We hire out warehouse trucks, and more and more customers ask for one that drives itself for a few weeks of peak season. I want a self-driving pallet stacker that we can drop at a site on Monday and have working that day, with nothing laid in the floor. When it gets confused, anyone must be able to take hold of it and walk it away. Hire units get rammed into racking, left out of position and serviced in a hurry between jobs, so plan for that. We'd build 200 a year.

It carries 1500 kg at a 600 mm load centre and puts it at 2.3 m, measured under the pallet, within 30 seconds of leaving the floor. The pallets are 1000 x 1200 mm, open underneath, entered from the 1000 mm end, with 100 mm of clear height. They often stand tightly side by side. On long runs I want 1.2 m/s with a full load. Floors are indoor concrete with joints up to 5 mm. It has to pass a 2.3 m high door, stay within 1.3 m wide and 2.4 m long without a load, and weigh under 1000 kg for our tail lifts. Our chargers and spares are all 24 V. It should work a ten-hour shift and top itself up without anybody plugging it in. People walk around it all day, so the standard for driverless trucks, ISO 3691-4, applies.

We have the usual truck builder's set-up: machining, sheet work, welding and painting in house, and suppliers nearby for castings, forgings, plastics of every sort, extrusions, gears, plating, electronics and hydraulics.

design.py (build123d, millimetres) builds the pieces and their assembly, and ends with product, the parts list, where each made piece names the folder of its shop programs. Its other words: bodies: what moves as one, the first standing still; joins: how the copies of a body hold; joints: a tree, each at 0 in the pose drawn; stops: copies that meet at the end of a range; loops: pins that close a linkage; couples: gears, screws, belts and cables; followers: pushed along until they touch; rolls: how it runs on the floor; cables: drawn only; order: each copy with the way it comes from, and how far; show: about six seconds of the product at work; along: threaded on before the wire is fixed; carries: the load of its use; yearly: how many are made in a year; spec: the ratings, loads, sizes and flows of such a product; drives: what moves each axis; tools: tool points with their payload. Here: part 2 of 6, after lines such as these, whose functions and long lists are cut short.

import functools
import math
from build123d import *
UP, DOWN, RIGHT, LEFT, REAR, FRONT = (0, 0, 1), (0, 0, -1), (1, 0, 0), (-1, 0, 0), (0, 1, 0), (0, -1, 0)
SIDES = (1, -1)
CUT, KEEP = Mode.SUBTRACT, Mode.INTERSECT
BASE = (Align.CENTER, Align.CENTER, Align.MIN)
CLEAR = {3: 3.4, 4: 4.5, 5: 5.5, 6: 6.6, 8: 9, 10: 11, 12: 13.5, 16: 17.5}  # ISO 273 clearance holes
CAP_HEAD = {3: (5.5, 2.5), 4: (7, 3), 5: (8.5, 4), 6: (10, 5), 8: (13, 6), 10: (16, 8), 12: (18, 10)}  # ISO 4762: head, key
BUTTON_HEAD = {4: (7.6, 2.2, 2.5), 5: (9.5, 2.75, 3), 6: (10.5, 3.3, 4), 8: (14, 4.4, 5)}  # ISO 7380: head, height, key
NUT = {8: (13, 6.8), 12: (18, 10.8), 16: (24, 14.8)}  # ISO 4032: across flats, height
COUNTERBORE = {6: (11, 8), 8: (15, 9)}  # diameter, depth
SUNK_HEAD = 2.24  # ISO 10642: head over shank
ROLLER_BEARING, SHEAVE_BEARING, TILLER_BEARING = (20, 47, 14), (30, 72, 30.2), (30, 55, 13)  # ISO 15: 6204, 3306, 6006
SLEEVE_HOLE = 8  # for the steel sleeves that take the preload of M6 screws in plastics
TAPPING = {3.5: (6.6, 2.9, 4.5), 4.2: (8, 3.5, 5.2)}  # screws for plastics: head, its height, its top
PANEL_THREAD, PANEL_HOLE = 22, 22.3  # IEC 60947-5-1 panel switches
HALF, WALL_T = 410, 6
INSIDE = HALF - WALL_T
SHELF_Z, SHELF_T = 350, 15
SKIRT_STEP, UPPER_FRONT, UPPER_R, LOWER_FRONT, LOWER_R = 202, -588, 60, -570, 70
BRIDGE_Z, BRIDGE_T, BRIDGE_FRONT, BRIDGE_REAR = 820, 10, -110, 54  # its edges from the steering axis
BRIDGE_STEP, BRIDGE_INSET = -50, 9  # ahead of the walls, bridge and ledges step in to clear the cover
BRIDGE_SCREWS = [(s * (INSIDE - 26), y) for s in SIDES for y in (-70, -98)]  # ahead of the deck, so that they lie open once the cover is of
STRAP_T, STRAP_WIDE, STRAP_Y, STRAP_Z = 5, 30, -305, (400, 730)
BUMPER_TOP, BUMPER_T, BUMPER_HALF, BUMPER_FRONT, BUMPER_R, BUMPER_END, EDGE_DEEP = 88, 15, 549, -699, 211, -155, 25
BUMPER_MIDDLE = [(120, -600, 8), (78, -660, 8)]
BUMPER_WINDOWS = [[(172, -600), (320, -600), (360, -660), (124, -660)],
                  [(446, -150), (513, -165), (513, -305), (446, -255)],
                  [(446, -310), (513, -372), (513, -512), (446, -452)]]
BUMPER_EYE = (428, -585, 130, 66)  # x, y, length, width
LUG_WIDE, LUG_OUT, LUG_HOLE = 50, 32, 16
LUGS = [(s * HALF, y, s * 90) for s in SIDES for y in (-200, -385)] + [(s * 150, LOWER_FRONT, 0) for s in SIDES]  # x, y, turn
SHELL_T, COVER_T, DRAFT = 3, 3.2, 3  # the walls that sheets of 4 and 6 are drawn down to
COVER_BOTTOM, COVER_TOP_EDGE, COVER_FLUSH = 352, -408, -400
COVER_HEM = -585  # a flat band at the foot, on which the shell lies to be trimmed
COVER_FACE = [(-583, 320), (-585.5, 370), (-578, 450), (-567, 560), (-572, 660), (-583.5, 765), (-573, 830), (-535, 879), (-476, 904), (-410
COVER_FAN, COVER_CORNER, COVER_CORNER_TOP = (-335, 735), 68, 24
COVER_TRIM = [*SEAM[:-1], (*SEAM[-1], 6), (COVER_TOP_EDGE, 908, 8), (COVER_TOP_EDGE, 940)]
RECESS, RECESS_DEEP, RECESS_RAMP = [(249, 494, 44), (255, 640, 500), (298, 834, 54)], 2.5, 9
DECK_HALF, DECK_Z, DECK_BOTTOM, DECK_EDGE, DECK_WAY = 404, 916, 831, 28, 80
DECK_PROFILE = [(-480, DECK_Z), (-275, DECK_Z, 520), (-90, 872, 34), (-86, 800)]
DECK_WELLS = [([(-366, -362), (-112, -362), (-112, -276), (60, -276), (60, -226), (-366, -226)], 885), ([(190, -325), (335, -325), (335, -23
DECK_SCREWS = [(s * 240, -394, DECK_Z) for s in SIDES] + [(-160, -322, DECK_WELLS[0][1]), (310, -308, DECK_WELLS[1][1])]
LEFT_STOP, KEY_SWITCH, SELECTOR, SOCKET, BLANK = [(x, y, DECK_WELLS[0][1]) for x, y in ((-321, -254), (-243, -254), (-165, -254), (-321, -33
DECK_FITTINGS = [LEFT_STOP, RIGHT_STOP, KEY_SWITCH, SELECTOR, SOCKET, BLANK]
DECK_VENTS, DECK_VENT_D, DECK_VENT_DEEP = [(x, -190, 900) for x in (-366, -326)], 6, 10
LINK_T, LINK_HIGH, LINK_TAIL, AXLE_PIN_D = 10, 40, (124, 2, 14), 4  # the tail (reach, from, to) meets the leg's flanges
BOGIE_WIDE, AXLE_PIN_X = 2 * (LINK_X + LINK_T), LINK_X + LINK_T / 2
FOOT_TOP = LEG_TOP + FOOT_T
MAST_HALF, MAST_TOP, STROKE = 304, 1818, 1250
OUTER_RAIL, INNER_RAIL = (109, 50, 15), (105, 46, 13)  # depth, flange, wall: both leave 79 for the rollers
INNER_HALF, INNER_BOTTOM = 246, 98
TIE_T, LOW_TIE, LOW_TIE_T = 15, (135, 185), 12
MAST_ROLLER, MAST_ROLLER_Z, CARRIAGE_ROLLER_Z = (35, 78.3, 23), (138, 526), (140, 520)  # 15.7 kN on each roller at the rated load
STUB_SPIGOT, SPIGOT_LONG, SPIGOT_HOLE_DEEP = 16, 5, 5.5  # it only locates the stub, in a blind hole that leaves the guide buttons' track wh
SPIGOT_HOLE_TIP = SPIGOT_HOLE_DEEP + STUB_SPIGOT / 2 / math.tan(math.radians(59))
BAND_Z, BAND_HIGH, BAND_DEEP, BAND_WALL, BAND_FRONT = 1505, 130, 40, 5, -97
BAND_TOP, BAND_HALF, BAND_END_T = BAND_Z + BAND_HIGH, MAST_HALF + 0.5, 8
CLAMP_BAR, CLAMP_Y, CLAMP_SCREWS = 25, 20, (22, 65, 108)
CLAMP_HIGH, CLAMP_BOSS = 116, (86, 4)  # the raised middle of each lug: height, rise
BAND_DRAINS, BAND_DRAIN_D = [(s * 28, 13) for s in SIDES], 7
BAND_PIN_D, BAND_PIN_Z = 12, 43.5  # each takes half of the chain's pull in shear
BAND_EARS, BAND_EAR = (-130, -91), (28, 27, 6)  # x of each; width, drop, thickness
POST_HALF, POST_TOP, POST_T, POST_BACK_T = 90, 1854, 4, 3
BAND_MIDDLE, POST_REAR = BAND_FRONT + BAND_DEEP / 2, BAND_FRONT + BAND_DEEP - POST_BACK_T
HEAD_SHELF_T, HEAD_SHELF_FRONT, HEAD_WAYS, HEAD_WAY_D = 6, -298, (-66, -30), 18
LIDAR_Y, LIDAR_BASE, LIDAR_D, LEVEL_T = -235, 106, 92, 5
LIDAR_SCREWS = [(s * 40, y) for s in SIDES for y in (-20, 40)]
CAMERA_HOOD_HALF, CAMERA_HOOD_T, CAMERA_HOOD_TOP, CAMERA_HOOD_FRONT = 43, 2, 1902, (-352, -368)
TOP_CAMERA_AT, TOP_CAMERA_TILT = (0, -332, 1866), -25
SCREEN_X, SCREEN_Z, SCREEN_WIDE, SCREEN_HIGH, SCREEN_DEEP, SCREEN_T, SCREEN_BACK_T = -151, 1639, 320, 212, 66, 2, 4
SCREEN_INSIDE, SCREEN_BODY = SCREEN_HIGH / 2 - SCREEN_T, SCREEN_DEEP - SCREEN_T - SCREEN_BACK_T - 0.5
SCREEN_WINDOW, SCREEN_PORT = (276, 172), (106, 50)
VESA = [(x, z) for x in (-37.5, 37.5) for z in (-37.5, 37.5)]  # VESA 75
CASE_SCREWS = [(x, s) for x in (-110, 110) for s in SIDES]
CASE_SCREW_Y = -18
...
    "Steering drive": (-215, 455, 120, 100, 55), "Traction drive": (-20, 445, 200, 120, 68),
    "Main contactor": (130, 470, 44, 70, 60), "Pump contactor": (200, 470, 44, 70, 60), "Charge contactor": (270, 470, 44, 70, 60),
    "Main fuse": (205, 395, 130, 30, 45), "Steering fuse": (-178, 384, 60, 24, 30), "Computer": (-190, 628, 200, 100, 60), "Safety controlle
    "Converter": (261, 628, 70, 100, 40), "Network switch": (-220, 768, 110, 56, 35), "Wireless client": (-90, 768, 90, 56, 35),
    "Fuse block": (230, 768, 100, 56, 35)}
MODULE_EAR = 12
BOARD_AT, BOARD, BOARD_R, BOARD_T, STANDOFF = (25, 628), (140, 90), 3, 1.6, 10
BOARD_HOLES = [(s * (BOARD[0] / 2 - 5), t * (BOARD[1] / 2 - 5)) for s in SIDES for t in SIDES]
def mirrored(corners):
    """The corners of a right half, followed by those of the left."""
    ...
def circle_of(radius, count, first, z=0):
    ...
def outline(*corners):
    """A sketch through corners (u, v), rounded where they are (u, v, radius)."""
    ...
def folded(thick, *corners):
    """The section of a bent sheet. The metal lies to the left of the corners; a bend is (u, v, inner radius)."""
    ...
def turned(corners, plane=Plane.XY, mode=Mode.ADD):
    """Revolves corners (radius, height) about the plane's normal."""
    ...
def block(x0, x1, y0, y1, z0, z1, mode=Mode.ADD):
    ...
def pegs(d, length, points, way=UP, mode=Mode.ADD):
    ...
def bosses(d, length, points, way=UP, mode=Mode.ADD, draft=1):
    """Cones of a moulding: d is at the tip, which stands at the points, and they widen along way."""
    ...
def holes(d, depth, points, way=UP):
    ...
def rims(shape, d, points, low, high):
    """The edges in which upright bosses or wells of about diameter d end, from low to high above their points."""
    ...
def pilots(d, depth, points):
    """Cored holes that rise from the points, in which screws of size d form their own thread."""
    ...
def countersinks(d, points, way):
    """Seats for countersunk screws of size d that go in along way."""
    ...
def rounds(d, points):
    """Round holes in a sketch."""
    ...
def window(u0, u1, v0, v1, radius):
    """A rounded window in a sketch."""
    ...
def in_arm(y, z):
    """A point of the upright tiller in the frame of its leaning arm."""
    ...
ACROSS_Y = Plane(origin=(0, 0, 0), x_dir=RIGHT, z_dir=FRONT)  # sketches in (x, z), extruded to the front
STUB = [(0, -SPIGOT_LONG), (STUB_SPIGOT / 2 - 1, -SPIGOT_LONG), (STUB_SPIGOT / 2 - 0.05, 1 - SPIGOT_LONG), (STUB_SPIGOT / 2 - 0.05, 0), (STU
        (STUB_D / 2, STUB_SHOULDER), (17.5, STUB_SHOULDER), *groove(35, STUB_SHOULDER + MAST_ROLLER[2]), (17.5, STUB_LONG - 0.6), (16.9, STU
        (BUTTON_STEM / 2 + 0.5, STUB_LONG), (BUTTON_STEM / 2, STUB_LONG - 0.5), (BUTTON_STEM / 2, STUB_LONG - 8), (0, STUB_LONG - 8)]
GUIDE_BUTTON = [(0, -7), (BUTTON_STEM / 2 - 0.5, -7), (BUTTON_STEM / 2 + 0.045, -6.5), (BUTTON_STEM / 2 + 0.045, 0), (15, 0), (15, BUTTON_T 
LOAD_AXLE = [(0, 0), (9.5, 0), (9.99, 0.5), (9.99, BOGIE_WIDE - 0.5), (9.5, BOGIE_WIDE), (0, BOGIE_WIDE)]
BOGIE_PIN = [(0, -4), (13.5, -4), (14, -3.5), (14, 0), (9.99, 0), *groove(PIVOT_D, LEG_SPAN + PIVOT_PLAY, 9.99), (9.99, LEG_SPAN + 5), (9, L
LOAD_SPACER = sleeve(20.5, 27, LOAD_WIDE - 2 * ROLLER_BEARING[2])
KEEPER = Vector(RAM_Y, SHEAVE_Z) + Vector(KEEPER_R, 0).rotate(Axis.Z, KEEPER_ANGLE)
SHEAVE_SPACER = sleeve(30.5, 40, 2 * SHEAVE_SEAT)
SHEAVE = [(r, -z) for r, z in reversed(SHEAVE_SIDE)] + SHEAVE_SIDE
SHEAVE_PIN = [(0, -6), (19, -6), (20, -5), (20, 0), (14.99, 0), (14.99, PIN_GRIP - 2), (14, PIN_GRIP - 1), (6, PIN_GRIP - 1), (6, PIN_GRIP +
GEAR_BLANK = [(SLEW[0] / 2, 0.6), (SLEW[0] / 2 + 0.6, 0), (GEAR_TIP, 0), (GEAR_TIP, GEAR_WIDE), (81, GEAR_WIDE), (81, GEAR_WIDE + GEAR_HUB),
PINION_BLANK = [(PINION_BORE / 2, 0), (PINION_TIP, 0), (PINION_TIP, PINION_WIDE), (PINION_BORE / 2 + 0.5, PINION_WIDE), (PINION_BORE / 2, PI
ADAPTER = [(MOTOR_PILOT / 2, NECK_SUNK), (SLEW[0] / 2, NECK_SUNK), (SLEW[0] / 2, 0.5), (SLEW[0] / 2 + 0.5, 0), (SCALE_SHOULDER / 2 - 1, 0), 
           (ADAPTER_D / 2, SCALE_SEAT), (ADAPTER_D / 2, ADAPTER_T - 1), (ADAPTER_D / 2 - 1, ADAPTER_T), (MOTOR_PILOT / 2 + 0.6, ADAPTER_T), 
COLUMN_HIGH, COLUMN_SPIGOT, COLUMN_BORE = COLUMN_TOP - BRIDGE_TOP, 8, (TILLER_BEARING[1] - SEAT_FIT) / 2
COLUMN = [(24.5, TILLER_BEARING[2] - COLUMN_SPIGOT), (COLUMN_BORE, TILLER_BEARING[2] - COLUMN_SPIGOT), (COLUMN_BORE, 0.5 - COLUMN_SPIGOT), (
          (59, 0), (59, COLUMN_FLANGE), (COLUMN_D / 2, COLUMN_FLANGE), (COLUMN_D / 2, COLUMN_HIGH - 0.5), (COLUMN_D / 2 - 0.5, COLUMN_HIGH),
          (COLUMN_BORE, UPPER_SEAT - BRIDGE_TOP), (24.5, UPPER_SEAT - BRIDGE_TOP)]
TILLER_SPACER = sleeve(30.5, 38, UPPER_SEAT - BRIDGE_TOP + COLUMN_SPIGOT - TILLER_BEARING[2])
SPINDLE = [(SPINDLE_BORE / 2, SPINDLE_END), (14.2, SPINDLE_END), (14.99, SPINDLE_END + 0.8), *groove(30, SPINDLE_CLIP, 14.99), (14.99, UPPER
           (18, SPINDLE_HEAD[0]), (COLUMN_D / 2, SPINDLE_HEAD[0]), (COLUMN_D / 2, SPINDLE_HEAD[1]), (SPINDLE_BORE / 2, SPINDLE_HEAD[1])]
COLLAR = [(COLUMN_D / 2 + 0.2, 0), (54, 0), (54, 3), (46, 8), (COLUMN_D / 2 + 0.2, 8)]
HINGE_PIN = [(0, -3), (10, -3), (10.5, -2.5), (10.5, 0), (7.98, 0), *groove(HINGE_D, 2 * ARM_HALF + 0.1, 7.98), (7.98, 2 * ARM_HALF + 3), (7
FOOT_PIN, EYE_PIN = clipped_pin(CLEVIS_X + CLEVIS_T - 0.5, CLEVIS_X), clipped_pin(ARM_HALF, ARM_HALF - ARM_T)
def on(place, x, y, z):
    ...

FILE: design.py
def make_bridge():
    with BuildPart() as bridge:
        with BuildSketch():
            stepped = INSIDE - BRIDGE_INSET
            add(outline(*mirrored([(stepped, BRIDGE_FRONT, 8), (stepped, BRIDGE_STEP - 15, 10), (INSIDE - 1, BRIDGE_STEP, 10), (INSIDE - 1, BRIDGE_REAR, 5), (110, BRIDGE_REAR, 40), (60, 68, 40)])))
            rounds(70.4, [(0, 0)])
            rounds(8, circle_of(*COLUMN_SCREWS))
            rounds(CLEAR[8], BRIDGE_SCREWS)
            rounds(CLEAR[5], [(x, y - STEER_Y) for x, y in RACK_HEADS])
            rounds(6, [(x, y - STEER_Y) for x, y, _ in DECK_SCREWS])
            rounds(4, [(s * 50, 0) for s in SIDES])
            rounds(20, [(SOCKET[0], SOCKET[1] - STEER_Y)])
        extrude(amount=BRIDGE_T)
    return bridge.part


def make_bumper_plate():
    inner = [(HALF + 1, -110), (HALF + 1, LOWER_FRONT - 1, LOWER_R + WALL_T + 1)]
    outer = [(BUMPER_HALF, BUMPER_FRONT, BUMPER_R), (BUMPER_HALF, BUMPER_END), (528, BUMPER_END, 15), (482, -110, 25)]
    with BuildPart() as plate:
        with BuildSketch():
            add(outline(*mirrored(outer + inner)))
            add(outline(*mirrored(BUMPER_MIDDLE)), mode=CUT)
            for side in SIDES:
                for corners in BUMPER_WINDOWS:
                    add(outline(*[(side * x, y, 8) for x, y in corners]), mode=CUT)
                with Locations((side * BUMPER_EYE[0], BUMPER_EYE[1])):
                    RectangleRounded(*BUMPER_EYE[2:], 26, rotation=side * 45, mode=CUT)
            rounds(8, [on(Location((x, y, 0), (0, 0, turn)), 0, -LUG_HOLE, 0) for x, y, turn in LUGS])
        extrude(amount=BUMPER_T)
    return plate.part


def make_safety_edge():
    """A rubber profile with a contact strip inside, stuck round the bumper's rim."""
    x, y, half = BUMPER_HALF, BUMPER_FRONT, BUMPER_T / 2
    with BuildPart() as edge:
        with BuildLine():
            FilletPolyline((-x, BUMPER_END), (-x, y), (x, y), (x, BUMPER_END), radius=BUMPER_R)
        with BuildSketch(Plane(origin=(-x, BUMPER_END, 0), x_dir=RIGHT, z_dir=FRONT)):
            add(outline((0, -half), (0, half), (-EDGE_DEEP, half, 7), (-EDGE_DEEP, -half, 7)))
        sweep()
    return edge.part


def make_bumper_lug():
    with BuildPart() as lug:
        with BuildSketch():
            add(outline(*mirrored([(LUG_WIDE / 2, -LUG_OUT, 10), (LUG_WIDE / 2, 0)])))
            rounds(CLEAR[8], [(0, -LUG_HOLE)])
        extrude(amount=BUMPER_T)
    return lug.part


def make_scanner_roof():
    half, out = SCANNER_HOOD
    with BuildPart() as roof:
        with BuildSketch():
            add(outline(*mirrored([(half, -out, 3 * HOOD_T), (half, 0)])))
            Circle(UPPER_R + WALL_T, mode=CUT)
            rounds(CLEAR[4], [(x, y - SCANNER_OUT) for x, y in SCANNER_SCREWS])
        extrude(amount=SCANNER_ROOF_T)
    return roof.part


def make_scanner_hood():
    half, out = SCANNER_HOOD
    with BuildPart() as hood:
        extrude(folded(HOOD_T, (-half, -HOOD_ROOT), (-half, -out, 2 * HOOD_T), (half, -out, 2 * HOOD_T), (half, -HOOD_ROOT)), -SCANNER_HOOD_HIGH)
        holes(HOOD_HOLE_D, 2 * half, [(-half, *HOOD_HOLE)], RIGHT)
    return hood.part


def side_hood_body(inset):
    (_, long, high), (deep, short, low) = SIDE_HOOD
    with BuildPart() as body:
        extrude(ACROSS_Y * tapered(long / 2 - inset, math.degrees(math.atan((long - short) / 2 / deep)), 0, deep - inset), high, both=True)
        extrude(Plane.YZ * tapered(high / 2 - inset, math.degrees(math.atan((high - low) / 2 / deep)), -1, 2 * deep), long, both=True, mode=KEEP)
        fillet(body.edges().filter_by_position(Axis.Z, 1, deep), 4 - inset)
    return body.part


def make_side_hood():
    deep, feet = SIDE_HOOD[1][0], [(x, 0, 0) for x in SIDE_SCREWS]
    with BuildPart() as hood:
        add(side_hood_body(0))
        add(side_hood_body(CAP_WALL), mode=CUT)
        bosses(7.2, deep - CAP_WALL, feet, draft=0.6)
        pilots(4.2, deep - CAP_WALL, feet)
        block(-12, 12, -9, 9, deep - CAP_WALL, deep, CUT)
    return hood.part


def make_charging_block():
    with BuildPart() as insulator:
        with BuildSketch():
            RectangleRounded(CHARGE_LONG, CHARGE_HIGH, 4)
        extrude(amount=CHARGE_T)
        for z in STRIP_Z:
            block(-CHARGE_LONG, CHARGE_LONG, z - STRIP_SLOT / 2, z + STRIP_SLOT / 2, CHARGE_T - STRIP_SUNK, CHARGE_T, CUT)
        holes(CLEAR[8], CHARGE_T, [(x, z) for x in STRIP_SCREWS for z in STRIP_Z])
        with Locations(*[(x, 0, CHARGE_T) for x in CHARGE_SCREWS]):
            CounterBoreHole(SLEEVE_HOLE / 2, COUNTERBORE[6][0] / 2, COUNTERBORE[6][1])
    return insulator.part


def make_charging_strip():
    with BuildPart() as strip:
        extrude(ACROSS_Y * outline(*mirrored([(STRIP_LONG / 2, 0), (STRIP_LONG / 2, STRIP_T)])), STRIP_WIDE / 2, both=True)
        holes(CLEAR[8], STRIP_T, [(x, 0) for x in STRIP_SCREWS])
        countersinks(8, [(x, 0, STRIP_T) for x in STRIP_SCREWS], DOWN)
    return strip.part


def make_controller_plate():
    top = BRIDGE_Z - RACK_T
    with BuildPart() as plate:
        section = folded(RACK_T, (-412, BRIDGE_Z), (RACK_Y, BRIDGE_Z, 8), (RACK_Y, SHELF_Z + RACK_T, 8), (-515, SHELF_Z + RACK_T))
        extrude(Plane.YZ * section, RACK_HALF, both=True)
        with BuildSketch(ACROSS_Y.offset(-RACK_Y)):
            with Locations(*[(0, z) for z in RACK_SLOTS]):
                RectangleRounded(*RACK_SLOT)
            with Locations(FUSE_WAY):
                Circle(FUSE_WAY_D / 2)
            with Locations(*module_screws(), *LOOP_CLAMP_SCREWS):
                Circle(4 / 2)
            with Locations(*[(BOARD_AT[0] + x, BOARD_AT[1] + z) for x, z in BOARD_HOLES]):
                Circle(3 / 2)
        extrude(amount=-RACK_T, mode=CUT)
        holes(CLEAR[6], RACK_T, [(x, y, SHELF_Z) for x, y in RACK_FEET])
        holes(5, RACK_T, [(x, y, top) for x, y in RACK_HEADS])
    return plate.part


def module_screws():
    return [(x + s * (wide + MODULE_EAR) / 2, z) for x, z, wide, _, _ in MODULES.values() for s in SIDES]


def make_control_board():
    with BuildPart() as board:
        with BuildSketch():
            RectangleRounded(*BOARD, BOARD_R)
            rounds(3.2, BOARD_HOLES)
        extrude(amount=BOARD_T)
    return board.part


# ---------------------------------------------------------------- cover and deck

def cover_side(y, inset=0):
    """Half the cover's width at y: it narrows to the front by its draft."""
    return HALF - inset + (y - COVER_FLUSH) * math.tan(math.radians(DRAFT))


def cover_body(inset):
    """The cover as a full solid, lofted through sections that lie level up to the shoulder and fan out round it."""
    face = Edge.make_spline([Vector(0, y, z) for y, z in COVER_FACE])
    sections = []
    for k in range(25):
        point, along = face @ (k / 24), face % (k / 24)
        centre = Vector(0, COVER_FAN[0], min(COVER_FAN[1], point.Z))
        inward = (centre - point).normalized()
        rise = min(max((point.Z - 540) / 375, 0), 1)
        radius = COVER_CORNER + (COVER_CORNER_TOP - COVER_CORNER) * rise**2 * (3 - 2 * rise) - inset
        point += inward * (inset / inward.dot(Vector(0, along.Z, -along.Y)))
        back = centre - inward * 3
        corners = mirrored([(cover_side(point.Y, inset), 0, radius), (cover_side(back.Y, inset), (back - point).length)])
        sections.append(Plane(origin=point, x_dir=RIGHT, z_dir=Vector(RIGHT).cross(inward)) * outline(*corners).face())
    with BuildPart() as body:
        loft(sections)
    return body.part


def cover_section(inset):
    """Points on the cover's middle section, inset below its face."""
    face = Edge.make_spline([Vector(0, y, z) for y, z in COVER_FACE])
    return [face @ t + (face % t).cross(Vector(RIGHT)) * inset for t in (k / 40 for k in range(41))]


def cover_recess(inset):
    """The shallow panel in the cover's face, with a ramp all round."""
    rim = outline(*mirrored(RECESS)).face().outer_wire()
    spots = [(rim @ t, (rim % t).cross(Vector(DOWN))) for t in (k / 160 for k in range(160))]
    loops = []
    for share in (-1, 2):
        section = Edge.make_spline(cover_section(inset + share * RECESS_DEEP))
        points = [point + inward * share * RECESS_RAMP for point, inward in spots]
        loops.append([Vector(p.X, section.intersect(Plane.XY.offset(p.Y)).vertex().Y, p.Y) for p in points])
    loops = [[Vector(p.X, -640, p.Z) for p in loops[0]], *loops, [Vector(p.X, -500, p.Z) for p in loops[1]]]
    with BuildPart() as recess:
        add(Solid.make_loft([Wire(Edge.make_spline(loop, periodic=True, parameters=list(range(len(loop) + 1)))) for loop in loops], ruled=True))
        with BuildSketch(Plane.YZ):
            with BuildLine():
                floor = Spline(*[(p.Y, p.Z) for p in cover_section(inset + RECESS_DEEP)])
                Polyline(floor @ 1, (-650, (floor @ 1).Y), (-650, (floor @ 0).Y), floor @ 0)
            make_face()
        extrude(amount=HALF, both=True, mode=KEEP)
    return recess.part


def cover_room():
    with BuildPart() as room:
        add(cover_body(COVER_T))
        add(cover_recess(COVER_T), mode=CUT)
    return room.part


def cover_trim():
    """What is kept of the formed shell, seen from the side."""
    return outline(*COVER_TRIM, (COVER_HEM, COVER_TRIM[-1][1]), (COVER_HEM, COVER_TRIM[0][1]))


def make_cover():
    with BuildPart() as cover:
        add(cover_body(0))
        with BuildSketch(Plane.YZ):
            add(cover_trim())
            split(bisect_by=Plane(origin=(0, COVER_BOTTOM, 0), z_dir=REAR))
        extrude(amount=HALF + 40, both=True, mode=KEEP)
        add(cover_recess(0), mode=CUT)
        add(cover_room(), mode=CUT)
    return cover.part


def make_cover_strap():
    slope = math.tan(math.radians(DRAFT))
    knee = COVER_FLUSH - (HALF - COVER_T - INSIDE) / slope
    with BuildPart() as strap:
        extrude(folded(STRAP_T, (-42 * slope, knee - 42), (0, knee, 6), (0, STRAP_Y + 15)), STRAP_WIDE / 2, both=True)
        holes(5, STRAP_T, [(0, STRAP_Y, 0)], LEFT)
    return strap.part


def deck_body(inset):
    """The deck as a full solid: crowned, with drafted sides, a well for the switches and one for the second stop button."""
    lean = math.tan(math.radians(DRAFT))
    base, top = DECK_PROFILE[-1][1], DECK_Z + 20
    with BuildPart() as body:
        with BuildSketch(Plane.YZ):
            add(outline(*[(y, z, *r) for y, z, *r in DECK_PROFILE], (DECK_PROFILE[0][0], base)))
            if inset:
                offset(amount=-inset, kind=Kind.INTERSECTION)
        extrude(amount=HALF + 10, both=True)
        sides = [(DECK_HALF - inset + (DECK_BOTTOM - z) * lean, z) for z in (base - 10, top)]
        extrude(ACROSS_Y * outline(*mirrored(sides)), 600, mode=KEEP)
        rim = body.edges().filter_by(lambda e: abs(e.center().X) > 300 and e.center().Z > base + 5 and e.center().Y > DECK_PROFILE[0][0] + 5)
        fillet(rim, DECK_EDGE - inset)
        for corners, floor in DECK_WELLS:
            add(deck_well(corners, floor, inset), mode=CUT)
            fillet(body.edges(Select.NEW), 8 - inset)
    return body.part


def deck_well(corners, floor, inset):
    """A well with walls at 55 degrees."""
    with BuildPart() as well:
        for rise in (0, 36):
            with BuildSketch(Plane.XY.offset(floor - inset + rise)):
                add(outline(*[(x, y, 12 if (x, y) != corners[2] or len(corners) == 4 else 36) for x, y in corners]))
                if rise or inset:
                    offset(amount=(rise * 0.7 + inset * 0.52))
        loft(ruled=True)
    return well.part


def make_deck():
    with BuildPart() as deck:
        add(deck_body(0))
        block(-HALF, HALF, COVER_TOP_EDGE + 2, 0, DECK_BOTTOM, DECK_Z + 10, KEEP)
        add(deck_body(SHELL_T), mode=CUT)
        holes(DECK_WAY, 10, [(0, STEER_Y, DECK_Z + 1)], DOWN)
        holes(PANEL_HOLE, SHELL_T, DECK_FITTINGS, DOWN)
        holes(SLEEVE_HOLE, SHELL_T, DECK_SCREWS, DOWN)
        holes(DECK_VENT_D, DECK_VENT_DEEP, DECK_VENTS, DOWN)
    return deck.part


# ---------------------------------------------------------------- mast

def rail(section, long):
    """A channel with its back on y = 0."""
    deep, flange, wall = section
    with BuildPart() as channel:
        block(-deep / 2, deep / 2, 0, flange, 0, long)
        block(wall - deep / 2, deep / 2 - wall, wall, flange, 0, long, CUT)
    return channel.part


def make_outer_rail():
    return rail(OUTER_RAIL, MAST_TOP - FOOT_TOP)


def make_inner_rail():
    with BuildPart() as channel:
        add(rail(INNER_RAIL, MAST_TOP - INNER_BOTTOM))
        for z in MAST_ROLLER_Z:
            turned([(0, 0), (STUB_SPIGOT / 2, 0), (STUB_SPIGOT / 2, SPIGOT_HOLE_DEEP), (0, SPIGOT_HOLE_TIP)], Plane(origin=(0, 0, z - INNER_BOTTOM), z_dir=REAR), CUT)
    return channel.part


def make_top_tie():
    with BuildPart() as tie:
        with BuildSketch():
            RectangleRounded(2 * INNER_HALF, INNER_RAIL[0], 3)
            rounds(20, [(0, RAM_Y)])  # way for the key to the rod's screw
        extrude(amount=TIE_T)
    return tie.part


def make_bottom_tie():
    with BuildPart() as tie:
        Box(2 * (INNER_HALF - INNER_RAIL[1]), LOW_TIE_T, LOW_TIE[1] - LOW_TIE[0], align=BASE)
    return tie.part


def make_crosshead_cheek():
    foot = CROSSHEAD_Z - 10
    with BuildPart() as cheek:
        with BuildSketch(Plane.YZ):
            add(outline((-8, foot, 6), (56, foot, 6), (56, SHEAVE_Z - 50, 20), (64, SHEAVE_Z - 25, 20), (64, MAST_TOP - 30, 20), (44, MAST_TOP), (-44, MAST_TOP), (-8, SHEAVE_Z - 30, 40)))
            rounds(SHEAVE_BEARING[0] + 0.3, [(RAM_Y, SHEAVE_Z)])
            rounds(KEEPER_D, [tuple(KEEPER)])
        extrude(amount=CHEEK_T)
    return cheek.part


def make_crosshead_plate():
    with BuildPart() as plate:
        with BuildSketch():
            Rectangle(2 * CHEEK_X, 54)
            rounds(ROD_SPIGOT + 0.4, [(0, 0)])
        extrude(amount=CROSSHEAD_T)
    return plate.part


def lathe_piece(corners):
    with BuildPart() as piece:
        turned(corners)
    return piece.part


def make_roller_stub():
    return lathe_piece(STUB)


def make_guide_button():
    return lathe_piece(GUIDE_BUTTON)


def make_load_axle():
    with BuildPart() as axle:
        turned(LOAD_AXLE)
        holes(AXLE_PIN_D, LINK_HIGH, [(-LINK_HIGH / 2, 0, BOGIE_WIDE / 2 + s * AXLE_PIN_X) for s in SIDES], RIGHT)
    return axle.part

def make_bogie_pin():
    return lathe_piece(BOGIE_PIN)


def make_load_spacer():
    return lathe_piece(LOAD_SPACER)


def make_sheave():
    return lathe_piece(SHEAVE)


def make_sheave_pin():
    return lathe_piece(SHEAVE_PIN)


def make_sheave_spacer():
    return lathe_piece(SHEAVE_SPACER)


def make_band():
    rear = BAND_FRONT + BAND_DEEP
    with BuildPart() as band:
        with BuildSketch(Plane.YZ):
            with Locations((BAND_MIDDLE, BAND_HIGH / 2)):
                RectangleRounded(BAND_DEEP, BAND_HIGH, BAND_WALL + 1)
                RectangleRounded(BAND_DEEP - 2 * BAND_WALL, BAND_HIGH - 2 * BAND_WALL, 1, mode=CUT)
        extrude(amount=BAND_HALF, both=True)
        holes(14, BAND_DEEP, [(SCREEN_X + x, rear, SCREEN_Z + z - BAND_Z) for x, z in VESA if z < 0], FRONT)
        holes(BAND_DRAIN_D, BAND_WALL, [(x, BAND_FRONT, z) for x, z in BAND_DRAINS], REAR)
        for d, x in BAND_WAYS:
            holes(d, BAND_WALL, [(x, rear, BAND_WAY_Z - BAND_Z)], FRONT)
            holes(d, BAND_WALL, [(x, BAND_MIDDLE, BAND_HIGH)], DOWN)
    return band.part


def make_band_end():
    with BuildPart() as end:
        extrude(Plane.YZ * outline((BAND_FRONT, 0, 3), (CLAMP_Y - CLAMP_BAR, 0), (CLAMP_Y - CLAMP_BAR, BAND_HIGH), (BAND_FRONT, BAND_HIGH, 3)), BAND_END_T)
    return end.part


def make_band_ear():
    wide, drop, thick = BAND_EAR
    with BuildPart() as ear:
        with BuildSketch(Plane.YZ):
            add(outline(*mirrored([(wide / 2, -drop, wide / 2 - 1), (wide / 2, 0)])))
            rounds(10, [(0, wide / 2 - drop)])
        extrude(amount=thick / 2, both=True)
    return ear.part


def clamp_blank():
    """A lug with its welded side towards -x."""
    half, (high, rise) = CLAMP_BAR / 2, CLAMP_BOSS
    upper = [(half + rise, high / 2, 1.5), (half, high / 2, 1.5), (half, CLAMP_HIGH / 2, 3), (-half, CLAMP_HIGH / 2)]
    with BuildPart() as blank:
        with BuildSketch(ACROSS_Y):
            with Locations((0, BAND_HIGH / 2)):
                add(outline(*upper, *[(x, -z, *r) for x, z, *r in reversed(upper)]))
        extrude(amount=half, both=True)
    return blank.part


def clamp_bar(hole, x=0):
    with BuildPart() as bar:
        add(clamp_blank())
        holes(hole, CLAMP_BAR, [(x, -CLAMP_BAR / 2, z) for z in CLAMP_SCREWS], REAR)
        holes(BAND_PIN_D, CLAMP_BAR, [(x, -CLAMP_BAR / 2, BAND_PIN_Z)], REAR)
    return bar.part


def make_band_lug():
    return clamp_bar(10)


def make_mast_lug():
    return clamp_bar(CLEAR[10], BAND_HALF - MAST_HALF)


def make_anchor_bracket():
    with BuildPart() as bracket:
        with BuildSketch():
            add(outline(*mirrored([(BRACKET_HALF, BAND_FRONT, 5), (BRACKET_HALF, STAY_Y - STAY_T)])))
            rounds(CLEAR[16], [(0, RAM_Y - CHAIN_R)])
            rounds(12, [TOP_SWITCH])
            rounds(CABLE_GLAND_D, CABLE_GLANDS)
        extrude(amount=BRACKET_T)
    return bracket.part


def make_cylinder_stay():
    with BuildPart() as stay:
        with BuildSketch(ACROSS_Y):
            add(outline(*mirrored([(BRACKET_HALF, STAY_BOTTOM, 8), (BRACKET_HALF, BAND_Z - 8)])))
            rounds(CLEAR[8], [(s * HOOP_R, HOOP_Z) for s in SIDES])
        extrude(amount=STAY_T)
    return stay.part


def make_hoop():
    with BuildPart() as hoop:
        with BuildLine():
            Line((HOOP_R, -HOOP_LEG), (HOOP_R, 0))
            CenterArc((0, 0), HOOP_R, 0, 180)
            Line((-HOOP_R, 0), (-HOOP_R, -HOOP_LEG))
        with BuildSketch(Plane(origin=(HOOP_R, -HOOP_LEG, 0), z_dir=REAR)):
            Circle(HOOP_D / 2)
        sweep()
    return hoop.part


def make_post():
    with BuildPart() as post:
        extrude(folded(POST_T, (-POST_HALF, POST_REAR), (-POST_HALF, BAND_FRONT, POST_T), (POST_HALF, BAND_FRONT, POST_T), (POST_HALF, POST_REAR)), POST_TOP - BAND_TOP)
        with BuildSketch(ACROSS_Y.offset(-BAND_FRONT)):
            with Locations((SCREEN_X + SCREEN_PORT[0], SCREEN_Z + SCREEN_PORT[1] - BAND_TOP)):
                RectangleRounded(52, 44, 6)
        extrude(amount=-POST_T, mode=CUT)
    return post.part


def make_post_back():
    with BuildPart() as back:
        with BuildSketch(ACROSS_Y):
            Rectangle(2 * POST_HALF, POST_TOP - BAND_TOP, align=(Align.CENTER, Align.MIN))
        extrude(amount=POST_BACK_T)
    return back.part


def make_head_shelf():
    with BuildPart() as shelf:
        with BuildSketch():
            add(outline(*mirrored([(62, HEAD_SHELF_FRONT, 8), (POST_HALF, -250, 30), (POST_HALF, BAND_FRONT + BAND_DEEP, 3)])))
            rounds(CLEAR[5], [(x, LIDAR_Y + y) for x, y in LIDAR_SCREWS])
            rounds(HEAD_WAY_D, [(x, BAND_MIDDLE) for x in HEAD_WAYS])
        extrude(amount=HEAD_SHELF_T)
    return shelf.part


def make_head_gusset():
    with BuildPart() as gusset:
        extrude(Plane.YZ * outline((BAND_FRONT, 0), (-250, 0), (-250, -8), (BAND_FRONT - 12, -58), (BAND_FRONT, -58)), HEAD_SHELF_T / 2, both=True)
    return gusset.part


def make_levelling_plate():
    with BuildPart() as plate:
        with BuildSketch():
            RectangleRounded(LIDAR_BASE + 12, LIDAR_BASE + 12, 6)
            rounds(CLEAR[5], LIDAR_SCREWS)
        extrude(amount=LEVEL_T)
    return plate.part


def top_camera_place():
    return Location(TOP_CAMERA_AT, (TOP_CAMERA_TILT, 0, 0))


def make_camera_hood():
    t, half, top, (brow, chin), low = CAMERA_HOOD_T, CAMERA_HOOD_HALF, CAMERA_HOOD_TOP, CAMERA_HOOD_FRONT, POST_TOP - 12
    with BuildPart() as hood:
        extrude(ACROSS_Y.offset(-HEAD_SHELF_FRONT - 30) * folded(t, (half, low), (half, top, t), (-half, top, t), (-half, low)), HEAD_SHELF_FRONT + 30 - chin)
        with BuildSketch(Plane.YZ):
            add(outline((HEAD_SHELF_FRONT + 30, low, 4), (HEAD_SHELF_FRONT + 30, POST_TOP), (HEAD_SHELF_FRONT, POST_TOP), (HEAD_SHELF_FRONT, top + 1),
                        (brow + 6, top + 1), (brow + 6, top - 8), (brow - 2, top - 8), (chin, low)))
            rounds(CLEAR[4], [TOP_CAMERA_AT[1:]])
        extrude(amount=half + 1, both=True, mode=KEEP)
        extrude(Plane.YZ * folded(t, (brow + 8, top), (brow, top, t), (chin, low)), half - 2 * t - 0.5, both=True)
    return hood.part


def make_screen_back():
    with BuildPart() as back:
        section = folded(SCREEN_BACK_T, (-30, -SCREEN_INSIDE), (0, -SCREEN_INSIDE, SCREEN_BACK_T), (0, SCREEN_INSIDE, SCREEN_BACK_T), (-30, SCREEN_INSIDE))
        extrude(Plane.YZ * section, SCREEN_WIDE / 2 - SCREEN_T - 1, both=True)
        holes(CLEAR[4], SCREEN_BACK_T, [(x, 0, z) for x, z in VESA], FRONT)
        with BuildSketch(ACROSS_Y):
            with Locations(SCREEN_PORT):
                RectangleRounded(52, 44, 6)
        extrude(amount=SCREEN_BACK_T, mode=CUT)
        holes(4, SCREEN_HIGH, [(x, CASE_SCREW_Y, -SCREEN_HIGH / 2) for x, _ in CASE_SCREWS[::2]])
    return back.part


def make_screen_case():
    x, z, bend, rear = SCREEN_WIDE / 2, SCREEN_HIGH / 2, 2 * SCREEN_T, -0.5
    with BuildPart() as case:
        extrude(Plane.YZ * folded(SCREEN_T, (rear, z), (-SCREEN_DEEP, z, SCREEN_T), (-SCREEN_DEEP, -z, SCREEN_T), (rear, -z)), x - bend, both=True)
        extrude(folded(SCREEN_T, (-x, rear), (-x, -SCREEN_DEEP, SCREEN_T), (x, -SCREEN_DEEP, SCREEN_T), (x, rear)), z - bend, both=True)
        with BuildSketch(ACROSS_Y.offset(SCREEN_DEEP)):
            RectangleRounded(*SCREEN_WINDOW, 3)
        extrude(amount=-SCREEN_T, mode=CUT)
        holes(CLEAR[4], SCREEN_HIGH, [(u, CASE_SCREW_Y, -z) for u, _ in CASE_SCREWS[::2]])
    return case.part


# ---------------------------------------------------------------- carriage and forks

def make_carriage_plate():
    low, high, top = BEAM_Z[0] + 8, BEAM_Z[1] + BEAM_HIGH - 8, CARRIAGE_ROLLER_Z[1] + 35
    with BuildPart() as plate:
        with BuildSketch(Plane.YZ):
            add(outline((-34, low, 25), (BEAM_Y, low), (BEAM_Y, high), (40, top, 40), (-34, top, 30)))
            window(30, 110, 215, 385, 30)
            rounds(STUB_SPIGOT, [(0, z) for z in CARRIAGE_ROLLER_Z])
        extrude(amount=PLATE_T)
    return plate.part


def make_upper_beam():
    with BuildPart() as beam:
        Box(2 * BEAM_HALF, BEAM_T, BEAM_HIGH, align=BASE)
    return beam.part


def make_lower_beam():
    with BuildPart() as beam:
        Box(2 * BEAM_HALF, BEAM_T, BEAM_HIGH, align=BASE)
        holes(5, 14, [(x, 0, BEAM_HIGH) for x in HUB_SCREWS], DOWN)
    return beam.part


def make_carriage_ear():
    top = BEAM_Z[1] + BEAM_HIGH
    with BuildPart() as ear:
        with BuildSketch(Plane.YZ):
            add(outline((BEAM_REAR, BEAM_Z[0]), (215, BEAM_Z[0], 10), (220, 240, 200), (270, 400, 60), (270, top + 5, 34), (BEAM_REAR, top + 5, 6)))
            rounds(SHAFT_HOLE, [(SHAFT_Y, SHAFT_Z + SHAFT_PLAY)])
        extrude(amount=EAR_T)
    return ear.part


def make_anchor_lug():
    with BuildPart() as lug:
        with BuildSketch():
            add(outline(*mirrored([(ANCHOR_LUG_HALF, RAM_Y + CHAIN_R - 19, 10), (ANCHOR_LUG_HALF, BEAM_Y)])))
            rounds(CLEAR[16], [(0, RAM_Y + CHAIN_R)])
            rounds(6, [(TENSIONER_X, RAM_Y + CHAIN_R)])
        extrude(amount=ANCHOR_LUG_T)
    return lug.part


def make_wire_arm():
    (x, y), (wide, thick) = WIRE_AT, WIRE_ARM
    with BuildPart() as arm:
        with BuildSketch():
            add(outline((x - wide / 2, y - 12, 8), (x + wide / 2, y - 12, 8), (x + wide / 2, BEAM_Y), (x - wide / 2, BEAM_Y)))
            rounds(5, [WIRE_AT])
        extrude(amount=thick)
    return arm.part


def make_fork_shaft():
    with BuildPart() as shaft:
        pegs(SHAFT_D, 2 * SHAFT_HALF, [(-SHAFT_HALF, 0, 0)], RIGHT)
        holes(6, SHAFT_D, [(s * SHAFT_PIN_X, 0, -SHAFT_D / 2) for s in SIDES])
    return shaft.part


def make_camera_guard():
    low, high = GUARD_Z
    with BuildPart() as guard:
        section = folded(GUARD_T, (GUARD_HALF, BEAM_REAR), (GUARD_HALF, GUARD_REAR, GUARD_T), (-GUARD_HALF, GUARD_REAR, GUARD_T), (-GUARD_HALF, BEAM_REAR))
        extrude(Plane.XY.offset(low) * section, high - low)
        with BuildSketch(ACROSS_Y.offset(-GUARD_REAR)):
            with Locations((0, PALLET_CAMERA_Z)):
                RectangleRounded(68, 42, 3)
                with Locations(*[(x, 0) for x in PALLET_CAMERA_SCREWS]):
                    Circle(CLEAR[4] / 2)
        extrude(amount=GUARD_T, mode=CUT)
    return guard.part


def make_guard_floor():
    with BuildPart() as floor:
        with BuildSketch():
            add(outline(*mirrored([(GUARD_HALF - GUARD_T, BEAM_REAR), (GUARD_HALF - GUARD_T, GUARD_REAR - GUARD_T, GUARD_T)])))
        extrude(amount=GUARD_FLOOR_T)
    return floor.part


def make_fork_side():
    """Blade and upright in one plate, with a radius in the heel; top and heel plate are welded in between two of them."""
    with BuildPart() as side:
        with BuildSketch(Plane.YZ):
            add(outline((BEAM_REAR, FORK_BOTTOM, 30), (1050, FORK_BOTTOM, 300), (NOSE_Y, NOSE_BOTTOM), (NOSE_Y, FORK_TOP), (HEEL_Y, FORK_TOP, HEEL_R), (HEEL_Y, HEEL_TOP, HEEL_CURL + HEEL_T),
                        (BEAM_REAR + 4, HEEL_TOP, 20), (BEAM_REAR + 4, 200), (BEAM_REAR, 190)))
            rounds(SHAFT_HOLE, [(SHAFT_Y, SHAFT_Z - SHAFT_PLAY)])
        extrude(amount=FORK_SIDE_T / 2, both=True)
    return side.part


def make_fork_top():
    edge = [(x, y, *[r + NOSE_T for r in bend]) for x, y, *bend in NOSE[1:]]
    with BuildPart() as top:
        with BuildSketch():
            add(outline(*mirrored([(FORK_INNER, FORK_ROOT), (FORK_INNER, NOSE_Y), (FORK_WIDE / 2, NOSE_Y), *edge])))
            for y in FORK_WINDOWS:
                window(-45, 45, y - 34, y + 34, 4)
            add(outline((0, 1352), (30, 1300), (37, 1300), (0, 1364), (-37, 1300), (-30, 1300)), mode=CUT)  # the arrow that marks the tip
        extrude(amount=FORK_T)
        holes(CLEAR[4], FORK_T, [(x, TIP_SENSOR_Y + y) for x, y in TIP_SCREWS])
        countersinks(4, [(x, TIP_SENSOR_Y + y, FORK_T) for x, y in TIP_SCREWS], DOWN)
    return top.part


def make_fork_heel():
    with BuildPart() as heel:
        extrude(Plane.YZ * folded(HEEL_T, (0, FORK_TOP), (0, HEEL_TOP, HEEL_CURL), (HEEL_LIP - HEEL_Y, HEEL_TOP)), FORK_INNER, both=True)
        holes(5, HEEL_T, [(s * x, 0, z) for x, z in FLAP_SCREWS for s in SIDES], FRONT)
    return heel.part


def make_fork_nose():
    with BuildPart() as nose:
        extrude(folded(NOSE_T, *mirrored(NOSE)), FORK_UNDER - NOSE_BOTTOM)
        block(-21, 21, FORK_TIP - NOSE_T, FORK_TIP, 20, FORK_UNDER, CUT)
    return nose.part


def make_fork_conduit():
    start, end = CONDUIT_Y
    with BuildPart() as conduit:
        pegs(CONDUIT_D, end - start, [(0, start, 0)], REAR)
        holes(CONDUIT_D - 2 * CONDUIT_WALL, end - start, [(0, start, 0)], REAR)
    return conduit.part


def make_pallet_flap():
    with BuildPart() as flap:
        with BuildSketch(ACROSS_Y):
            add(outline((-150, 50, 8), (-96, 50, 8), (-96, 168, 4), (-56, 168, 4), (-56, 216, 4), (-110, 216, 4), (-110, 232, 4), (-150, 232, 8)))
            rounds(CLEAR[5], FLAP_SCREWS)
            rounds(12, [FLAP_SWITCH])
        extrude(amount=FLAP_T / 2, both=True)
    return flap.part


# ---------------------------------------------------------------- steering gears

def tooth_ring(teeth):
    """Involute teeth of 20 degrees; the first stands on +x."""
    pitch = GEAR_MODULE * teeth / 2
    base, root, tip = pitch * math.cos(math.radians(20)), pitch - 1.25 * GEAR_MODULE, pitch + GEAR_MODULE

    def roll(radius):
        angle = math.acos(min(base / radius, 1))
        return math.tan(angle) - angle

    def flank(tooth, side, radius):
        angle = 2 * math.pi * tooth / teeth + side * ((math.pi * GEAR_MODULE / 2 - BACKLASH) / (2 * pitch) + roll(pitch) - roll(radius))
        return radius * math.cos(angle), radius * math.sin(angle)

    start, edges = max(base, root), []
    for tooth in range(teeth):
        for side in SIDES:
            edges.append(Edge.make_three_point_arc(*[flank(tooth, side, r) for r in (start, (start + tip) / 2, tip)]))
            if root < base:
                edges.append(Edge.make_line(flank(tooth, side, root), flank(tooth, side, start)))
        edges.append(Edge.make_line(flank(tooth, -1, tip), flank(tooth, 1, tip)))
        edges.append(Edge.make_line(flank(tooth, 1, root), flank(tooth + 1, -1, root)))
    return Face(Wire(edges))


def make_ring_gear():
    with BuildPart() as gear:
        extrude(tooth_ring(GEAR_TEETH), GEAR_WIDE, dir=UP)
        pegs(2 * GEAR_BLANK[4][0], GEAR_HUB, [(0, 0, GEAR_WIDE)])
        turned([(0, 0), GEAR_BLANK[1], GEAR_BLANK[0], GEAR_BLANK[-1], (0, GEAR_BLANK[-1][1])], mode=CUT)
        holes(CLEAR[8], GEAR_WIDE + GEAR_HUB, circle_of(*SLEW_INNER))
    return gear.part


def make_steering_pinion():
    with BuildPart() as pinion:
        extrude(tooth_ring(PINION_TEETH), PINION_WIDE, dir=UP)
        turned([(0, 0), PINION_BLANK[0], PINION_BLANK[-1], PINION_BLANK[-2], (0, PINION_WIDE)], mode=CUT)
        block(0, KEYWAY_TO, -KEY / 2, KEY / 2, 0, PINION_WIDE, CUT)
    return pinion.part


def make_motor_adapter():
    with BuildPart() as adapter:
        turned(ADAPTER)
        with Locations(*circle_of(*NECK_SCREWS, ADAPTER_T)):
            CounterBoreHole(CLEAR[8] / 2, COUNTERBORE[8][0] / 2, COUNTERBORE[8][1])
        holes(8, ADAPTER_T, circle_of(*MOTOR_SCREWS))
    return adapter.part


# ---------------------------------------------------------------- tiller

def swivel_track():
    """The slot in which the spindle's stop pin runs."""
    with BuildSketch() as track:
        SlotArc(Edge.make_circle(SWIVEL_PIN_R, Plane.XY, 90.9 - SWIVEL, 89.1 + SWIVEL), SWIVEL_SLOT)
    return track.sketch


def make_tiller_column():
    with BuildPart() as column:
        turned(COLUMN)
        holes(CLEAR[8], COLUMN_FLANGE, circle_of(*COLUMN_SCREWS))
        extrude(Plane.XY.offset(COLUMN_HIGH) * swivel_track(), SWIVEL_SLOT_DEEP, dir=DOWN, mode=CUT)
    return column.part


def make_tiller_spindle():
    with BuildPart() as spindle:
        turned(SPINDLE)
        holes(SWIVEL_PIN_D, SPINDLE_HEAD[1] - SPINDLE_HEAD[0], [(0, SWIVEL_PIN_R, SPINDLE_HEAD[0])])
    return spindle.part


def make_tiller_spacer():
    return lathe_piece(TILLER_SPACER)


def make_column_collar():
    return lathe_piece(COLLAR)


def make_clevis_cheek():
    with BuildPart() as cheek:
        with BuildSketch(Plane.YZ):
            add(outline(*CLEVIS))
            rounds(BUSH_D, [(0, 0)])
            rounds(STOP_D, [STOP_PIN])
            rounds(SPRING_HOLE, [SPRING_FOOT])
            rounds(TILT_SWITCH_D, [TILT_SWITCH])
        extrude(amount=CLEVIS_T)
    return cheek.part


def tilt_cam():
    first, last = (TILT_SWITCH_ANGLE - ARM_LEAN - tilt for tilt in DRIVE_TILT)
    corners = ((CAM_R, first, 3), (CAM_R / math.cos(math.radians(first - last) / 2), (first + last) / 2, 25), (CAM_R, last, 3))
    return outline((0, 0), *[(*circle_of(radius, 1, angle)[0][:2], bend) for radius, angle, bend in reversed(corners)])


def make_arm_side():
    low, high = ARM_ENDS
    with BuildPart() as side:
        with BuildSketch(Plane.YZ):
            add(outline((ARM_WEB, low), *ARM_EDGE, (ARM_WEB, high)))
            add(tilt_cam())
            rounds(HINGE_D + 0.2, [(0, 0)])
            rounds(SPRING_HOLE, [in_arm(*SPRING_EYE)])
            SlotArc(Edge.make_circle(STOP_R, Plane.XY, 0.4 - ARM_LEAN, TILT - 0.4 - ARM_LEAN), STOP_D + 0.5, mode=CUT)
        extrude(amount=ARM_T)
    return side.part


def make_arm_web():
    with BuildPart() as web:
        block(ARM_T - ARM_HALF, ARM_HALF - ARM_T, ARM_WEB - ARM_WEB_T, ARM_WEB, *ARM_ENDS)
        holes(6, 3 * ARM_WEB_T, [(x, *in_arm(GRIP_Y + seat, z)) for x, z, seat in head_seats()], Vector(FRONT).rotate(Axis.X, -ARM_LEAN))
    return web.part


def make_hinge_pin():
    return lathe_piece(HINGE_PIN)


def make_spring_pin():
    return lathe_piece(FOOT_PIN)


def make_spring_axle():
    return lathe_piece(EYE_PIN)


def tapered(half, draft, low, high):
    """A section that is 2 * half wide at 0 and narrows upward by its draft."""
    return outline(*mirrored([(half - v * math.tan(math.radians(draft)), v) for v in (low, high)]))


def head_middle(profile, draft, inset):
    with BuildPart() as middle:
        with BuildSketch(Plane.YZ):
            add(outline(*profile, (HEAD_TOP + 10 * ROOF_FALL, -10), (profile[0][0], -10)))
            if inset:
                offset(amount=-inset, kind=Kind.INTERSECTION)
        extrude(amount=2 * HEAD_HALF, both=True)
        extrude(ACROSS_Y * tapered(HEAD_HALF - inset, draft, -20, 2 * HEAD_DEEP), -2 * HEAD_TOP, mode=KEEP)
        fillet(middle.edges().filter_by(lambda e: abs(e.center().X) > 20 and e.center().Z > -5 and e.center().Y > HEAD_BOTTOM), HEAD_EDGE - inset)
    return middle.part


@functools.cache
def head_loops(inset):
    """Both grips with the webs under them; each bar ends at its throttle wing."""
    end = WING_X + WING_T + 0.5 + inset
    with BuildPart() as loops:
        with BuildSketch():
            add(outline(*GRIP_OUTSIDE, *reversed(GRIP_INSIDE)))
            if inset:
                offset(amount=-inset, kind=Kind.INTERSECTION)
        extrude(amount=GRIP_DEEP - inset, taper=DRAFT)
        fillet(loops.edges().group_by(Axis.Z)[-1].filter_by(lambda e: e.center().X > 20), GRIP_EDGE - inset)
        extrude(ACROSS_Y.offset(-385) * tapered(end, -DRAFT, -1, 2 * GRIP_DEEP), -100, mode=CUT)
        if inset:
            fillet(loops.edges().filter_by(lambda e: abs(e.center().X - end) < 1 and e.center().Y > 385 and e.center().Z > 1), HEAD_ROOT)
        block(-20, 20, 0, HEAD_TOP, -1, 2 * GRIP_DEEP, CUT)
        mirror(about=Plane.YZ)
    return loops.part


def head_body(profile, draft, inset):
    """Half of the head as a full solid, standing on its parting face; y is the height from the hinge."""
    def at_grip_root(edge):
        return all(abs(abs(p.X) - HEAD_HALF + inset) < 2 and GRIP_OUTSIDE[0][1] < p.Y < GRIP_INSIDE[0][1] and p.Z < GRIP_DEEP + 0.1 for p in edge.positions([0, 1])) and edge.center().Z > 0.5

    with BuildPart() as body:
        add(head_middle(profile, draft, inset))
        add(head_loops(inset))
        split(bisect_by=Plane.XY)
        fillet(body.edges().filter_by(at_grip_root), HEAD_ROOT + inset)
        if not inset:
            split(bisect_by=Plane(origin=(0, HEAD_BOTTOM, 0), z_dir=Vector(REAR).rotate(Axis.X, -DRAFT)))
    return body.part


def web_depth(height):
    """How far behind the parting the arm's web lies."""
    return ARM_WEB / math.cos(math.radians(ARM_LEAN)) - height * math.tan(math.radians(ARM_LEAN)) - GRIP_Y


def head_seats():
    return [(x, z, round(web_depth(z) + HEAD_WALL)) for x, z in HEAD_SCREWS]


def front_shell_skin():
    low, high = (Vector(0, height, depth) for height, depth, _ in HEAD_FRONT[2:4])
    label = Plane(origin=low + (high - low) * (LABEL_Z - low.Y) / (high.Y - low.Y), x_dir=RIGHT, z_dir=(high - low).cross(Vector(RIGHT)))
    with BuildPart() as skin:
        add(head_body(HEAD_FRONT, FRONT_DRAFT, 0))
        with BuildSketch(label):
            RectangleRounded(*LABEL_RECESS)
        extrude(amount=LABEL_DEEP, taper=30, mode=CUT)
    return skin.part


def rear_shell_skin():
    with BuildPart() as skin:
        add(head_body(HEAD_REAR, DRAFT, 0))
        for d, seats in ((7.5, [(x, z, SPIGOT + HEAD_WALL) for x, z in SHELL_SCREWS]), (12, head_seats())):
            bosses(d, HEAD_DEEP, seats, mode=CUT)
            fillet(rims(skin, d, seats, -0.1, 0.1), SEAT_ROOT)
    return skin.part


def hub_seats():
    holes(HUB_D + 0.5, 2 * (WING_X + WING_T + HUB_OUT), [(-WING_X - WING_T - HUB_OUT, THROTTLE_Z, 0)], RIGHT)


def make_front_shell():
    tips, seats = [(x, z, -SPIGOT) for x, z in SHELL_SCREWS], [(x, THROTTLE_Z + z, THROTTLE_SEAT) for x, z in THROTTLE_SCREWS]
    with BuildPart() as shell:
        add(front_shell_skin())
        add(head_body(HEAD_FRONT, FRONT_DRAFT, HEAD_WALL), mode=CUT)
        bosses(7, SPIGOT + GRIP_DEEP - 2, tips)
        bosses(7, 14, seats)
        fillet(rims(shell, 7, tips + seats, 1, GRIP_DEEP), HEAD_ROOT)
        pilots(3.5, SPIGOT + GRIP_DEEP - HEAD_WALL, tips)
        pilots(3.5, SPIGOT + GRIP_DEEP, [(x, z, -SPIGOT) for x, z in SHELL_HOLES])
        pilots(3.5, 12, seats)
        hub_seats()
    return shell.part


def rear_shell_moulding():
    tips = [(x, z, 0) for x, z in SHELL_SCREWS]
    with BuildPart() as room:
        add(head_body(HEAD_REAR, DRAFT, HEAD_WALL))
        bosses(11.5, GRIP_DEEP, tips, mode=CUT)
        with BuildPart(mode=CUT):
            bosses(17, HEAD_DEEP, [(x, z, seat - 2 * HEAD_WALL) for x, z, seat in head_seats()])
            split(bisect_by=Plane(origin=(0, 0, web_depth(0)), z_dir=Vector(UP).rotate(Axis.X, -ARM_LEAN)))
        fillet(rims(room, 11.5, tips, 1, GRIP_DEEP) + rims(room, 17, head_seats(), HEAD_WALL, HEAD_DEEP), HEAD_ROOT)
    with BuildPart() as shell:
        add(rear_shell_skin())
        add(room.part, mode=CUT)
        holes(LOCATOR_SEAT, SPIGOT, SHELL_LOCATORS)
        holes(SPIGOT_SEAT, SPIGOT, [p for p in SHELL_SCREWS if p not in SHELL_LOCATORS])
        holes(SHELL_SCREW_HOLE, GRIP_DEEP, tips)
        holes(CLEAR[6], 2 * HEAD_WALL, head_seats(), DOWN)
        holes(16.3, HEAD_WALL, [(x, z, HEAD_DEEP) for x, z in HEAD_BUTTONS], DOWN)
        hub_seats()
    return shell.part


def make_rear_shell():
    with BuildPart() as shell:
        add(rear_shell_moulding())
        for d, places in ((16.5, [0]), (BELLY_WAY, BELLY_POSTS)):
            holes(d, HEAD_WALL + 1, [(x, BELLY_SEAT, BELLY_DEEP) for x in places], Vector(FRONT).rotate(Axis.X, BELLY_LEAN))
    return shell.part


def wing_body(inset):
    with BuildPart() as body:
        with BuildSketch():
            add(outline(*WING_PROFILE))
            if inset:
                offset(amount=-inset)
        extrude(amount=WING_T - inset, taper=2)
        fillet(body.edges().group_by(Axis.Z)[-1], 4 - inset)
    return body.part

def wing_skin():
    floor = [(0, 0, HUB_GRIP + SOCKET_ROOT - HUB_OUT + CAP_WALL)]
    with BuildPart() as skin:
        add(wing_body(0))
        bosses(HUB_D, HUB_OUT, [(0, 0, WING_T + HUB_OUT)], DOWN)
        bosses(10, WING_T, floor, mode=CUT)
        fillet(rims(skin, 10, floor, -0.1, 0.1), WING_ROOT)
        fillet(rims(skin, HUB_D, [(0, 0, WING_T)], -0.1, 0.1), SEAT_ROOT)
    return skin.part


def wing_socket():
    deep = HUB_GRIP + SOCKET_ROOT
    with BuildPart() as socket:
        with BuildSketch(Plane.XY.offset(-HUB_OUT)):
            Rectangle(SOCKET_MOUTH, SOCKET_MOUTH)
            with GridLocations(2 * SOCKET_RELIEF, 2 * SOCKET_RELIEF, 2, 2):
                Circle(WING_ROOT + deep * math.tan(math.radians(SOCKET_DRAFT)))
        extrude(amount=deep, taper=SOCKET_DRAFT)
        fillet(socket.edges().group_by(Axis.Z)[-1], SOCKET_ROOT)
    return socket.part


def make_right_wing():
    with BuildPart() as wing:
        with BuildPart(mode=Mode.PRIVATE) as room:
            add(wing_body(CAP_WALL))
            bosses(HUB_D, WING_T + HUB_OUT, [(0, 0, -HUB_OUT)], mode=CUT)
            fillet(rims(room, HUB_D, [(0, 0, WING_T - CAP_WALL)], -0.1, 0.1), WING_ROOT)
        add(wing_skin())
        add(room.part, mode=CUT)
        bosses(HUB_D, HUB_OUT, [(0, 0, -HUB_OUT)])
        add(wing_socket(), mode=CUT)
    return wing.part


def make_left_wing():
    return mirror(make_right_wing(), Plane.YZ)


def make_throttle_shaft():
    with BuildPart() as shaft:
        Box(2 * THROTTLE_HALF, THROTTLE_SQUARE, THROTTLE_SQUARE)
    return shaft.part


def belly_body(inset):
    with BuildPart() as body:
        with BuildSketch(Plane.YZ):
            add(outline(*BELLY_PROFILE))
            if inset:
                offset(amount=-inset, kind=Kind.INTERSECTION)
        extrude(amount=2 * BELLY_HALF, both=True)
        extrude(ACROSS_Y * tapered(BELLY_HALF - inset, 5, -40, 40), 100, both=True, mode=KEEP)
        fillet(body.edges().filter_by(lambda e: abs(e.center().X) > 20 and e.center().Z > -20), 9 - inset)
        split(bisect_by=Plane.XY.offset(BELLY_RIM - inset))
    return body.part


def make_belly_button():
    arch = [(-deep, high, *r) for high, deep, *r in HEAD_FRONT] + [(0, HEAD_TOP)] + [(deep, high, *r) for high, deep, *r in HEAD_REAR[::-1]]
    tips = [(x, 0, -HEAD_WALL) for x in BELLY_POSTS]
    with BuildPart() as button:
        add(belly_body(0))
        add(belly_body(CAP_WALL), mode=CUT)
        with BuildSketch(Plane.YZ):  # lands on the head's roof when pressed, and clears its faces
            add(Rot(0, 0, BELLY_LEAN) * Pos(-BELLY_DEEP, PRESS - 0.5 - BELLY_SEAT) * outline(*arch))
            offset(amount=0.5, kind=Kind.INTERSECTION)
        extrude(amount=2 * BELLY_HALF, both=True, mode=CUT)
        bosses(8, 1.2, [(0, 0, PLUNGER_TOP)])  # bears on the plunger
        bosses(BELLY_POST_D, HEAD_WALL + PLUNGER_TOP + 1.2, tips)
        pilots(3.5, HEAD_WALL + PLUNGER_TOP - 1, tips)
    return button.part


# ---------------------------------------------------------------- standard parts

def hexagon(flats, z, high, mode=Mode.ADD):
    with BuildSketch(Plane.XY.offset(z)) as sketch:
        RegularPolygon(flats / 2, 6, major_radius=False)
    extrude(sketch.sketch, high, dir=UP, mode=mode)


def shank(d, long):
    return [(0, -long), (d / 2 - d / 12, -long), (d / 2, d / 12 - long), (d / 2, 0)]


@functools.cache
def make_cap_screw(d, long):
    head, key = CAP_HEAD[d]
    with BuildPart() as screw:
        turned([*shank(d, long), (head / 2, 0), (head / 2, 0.9 * d), (head / 2 - 0.1 * d, d), (0, d)])
        hexagon(key, 0.45 * d, d, CUT)
    return screw.part


@functools.cache
def make_button_screw(d, long):
    head, high, key = BUTTON_HEAD[d]
    with BuildPart() as screw:
        turned([*shank(d, long), (head / 2, 0), (head / 2, 0.15 * high), (0.38 * head, 0.68 * high), (0.22 * head, high), (0, high)])
        hexagon(key, 0.3 * high, high, CUT)
    return screw.part


@functools.cache
def make_sunk_screw(d, long):
    with BuildPart() as screw:
        turned([*shank(d, long)[:-1], (d / 2, -(SUNK_HEAD - 1) * d / 2), (SUNK_HEAD * d / 2, 0), (0, 0)])
        hexagon(CAP_HEAD[d][1] * 0.8, -0.4 * d, d, CUT)
    return screw.part


@functools.cache
def make_tapping_screw(d, long):
    head, high, top = TAPPING[d]
    with BuildPart() as screw:
        turned([(0, -long), (0.1 * d, -long), (d / 2, 0.8 * d - long), (d / 2, 0), (head / 2, 0), (head / 2, 0.58 * high), (top / 2, high), (0, high)])
    return screw.part


def make_flange_screw():
    with BuildPart() as screw:
        add(make_tapping_screw(3.5, 10))
        pegs(11, 0.8, [(0, 0, 0)])
    return screw.part


@functools.cache
def make_nut(d, high=None):
    with BuildPart() as nut:
        hexagon(NUT[d][0], 0, high or NUT[d][1])
        holes(d, NUT[d][1], [(0, 0, 0)])
    return nut.part


def make_lock_nut(d):
    high = NUT[d][1]
    with BuildPart() as nut:
        add(make_nut(d))
        turned([(d / 2, high), (0.7 * d, high), (0.7 * d, 1.1 * d), (0.6 * d, 1.2 * d), (d / 2, 1.2 * d)])
    return nut.part


def make_set_screw():
    with BuildPart() as screw:
        turned([(0, -5), (1.4, -5), (2, -4.4), (2, 0), (0, 0)])
        hexagon(2, -2, 2, CUT)
    return screw.part


def make_cap_nut():
    with BuildPart() as nut:
        hexagon(NUT[8][0], 0, 6.4)
        turned([(0, 6.4), (6.15, 6.4), (6.15, 16, 6), (0, 16)])
        holes(8, 9.6, [(0, 0, 0)])
    return nut.part


@functools.cache
def make_ring(bore, outside, long):
    """A washer, shim, spacer or bearing ring."""
    with BuildPart() as ring:
        turned([(bore / 2, 0), (outside / 2, 0), (outside / 2, long), (bore / 2, long)])
    return ring.part
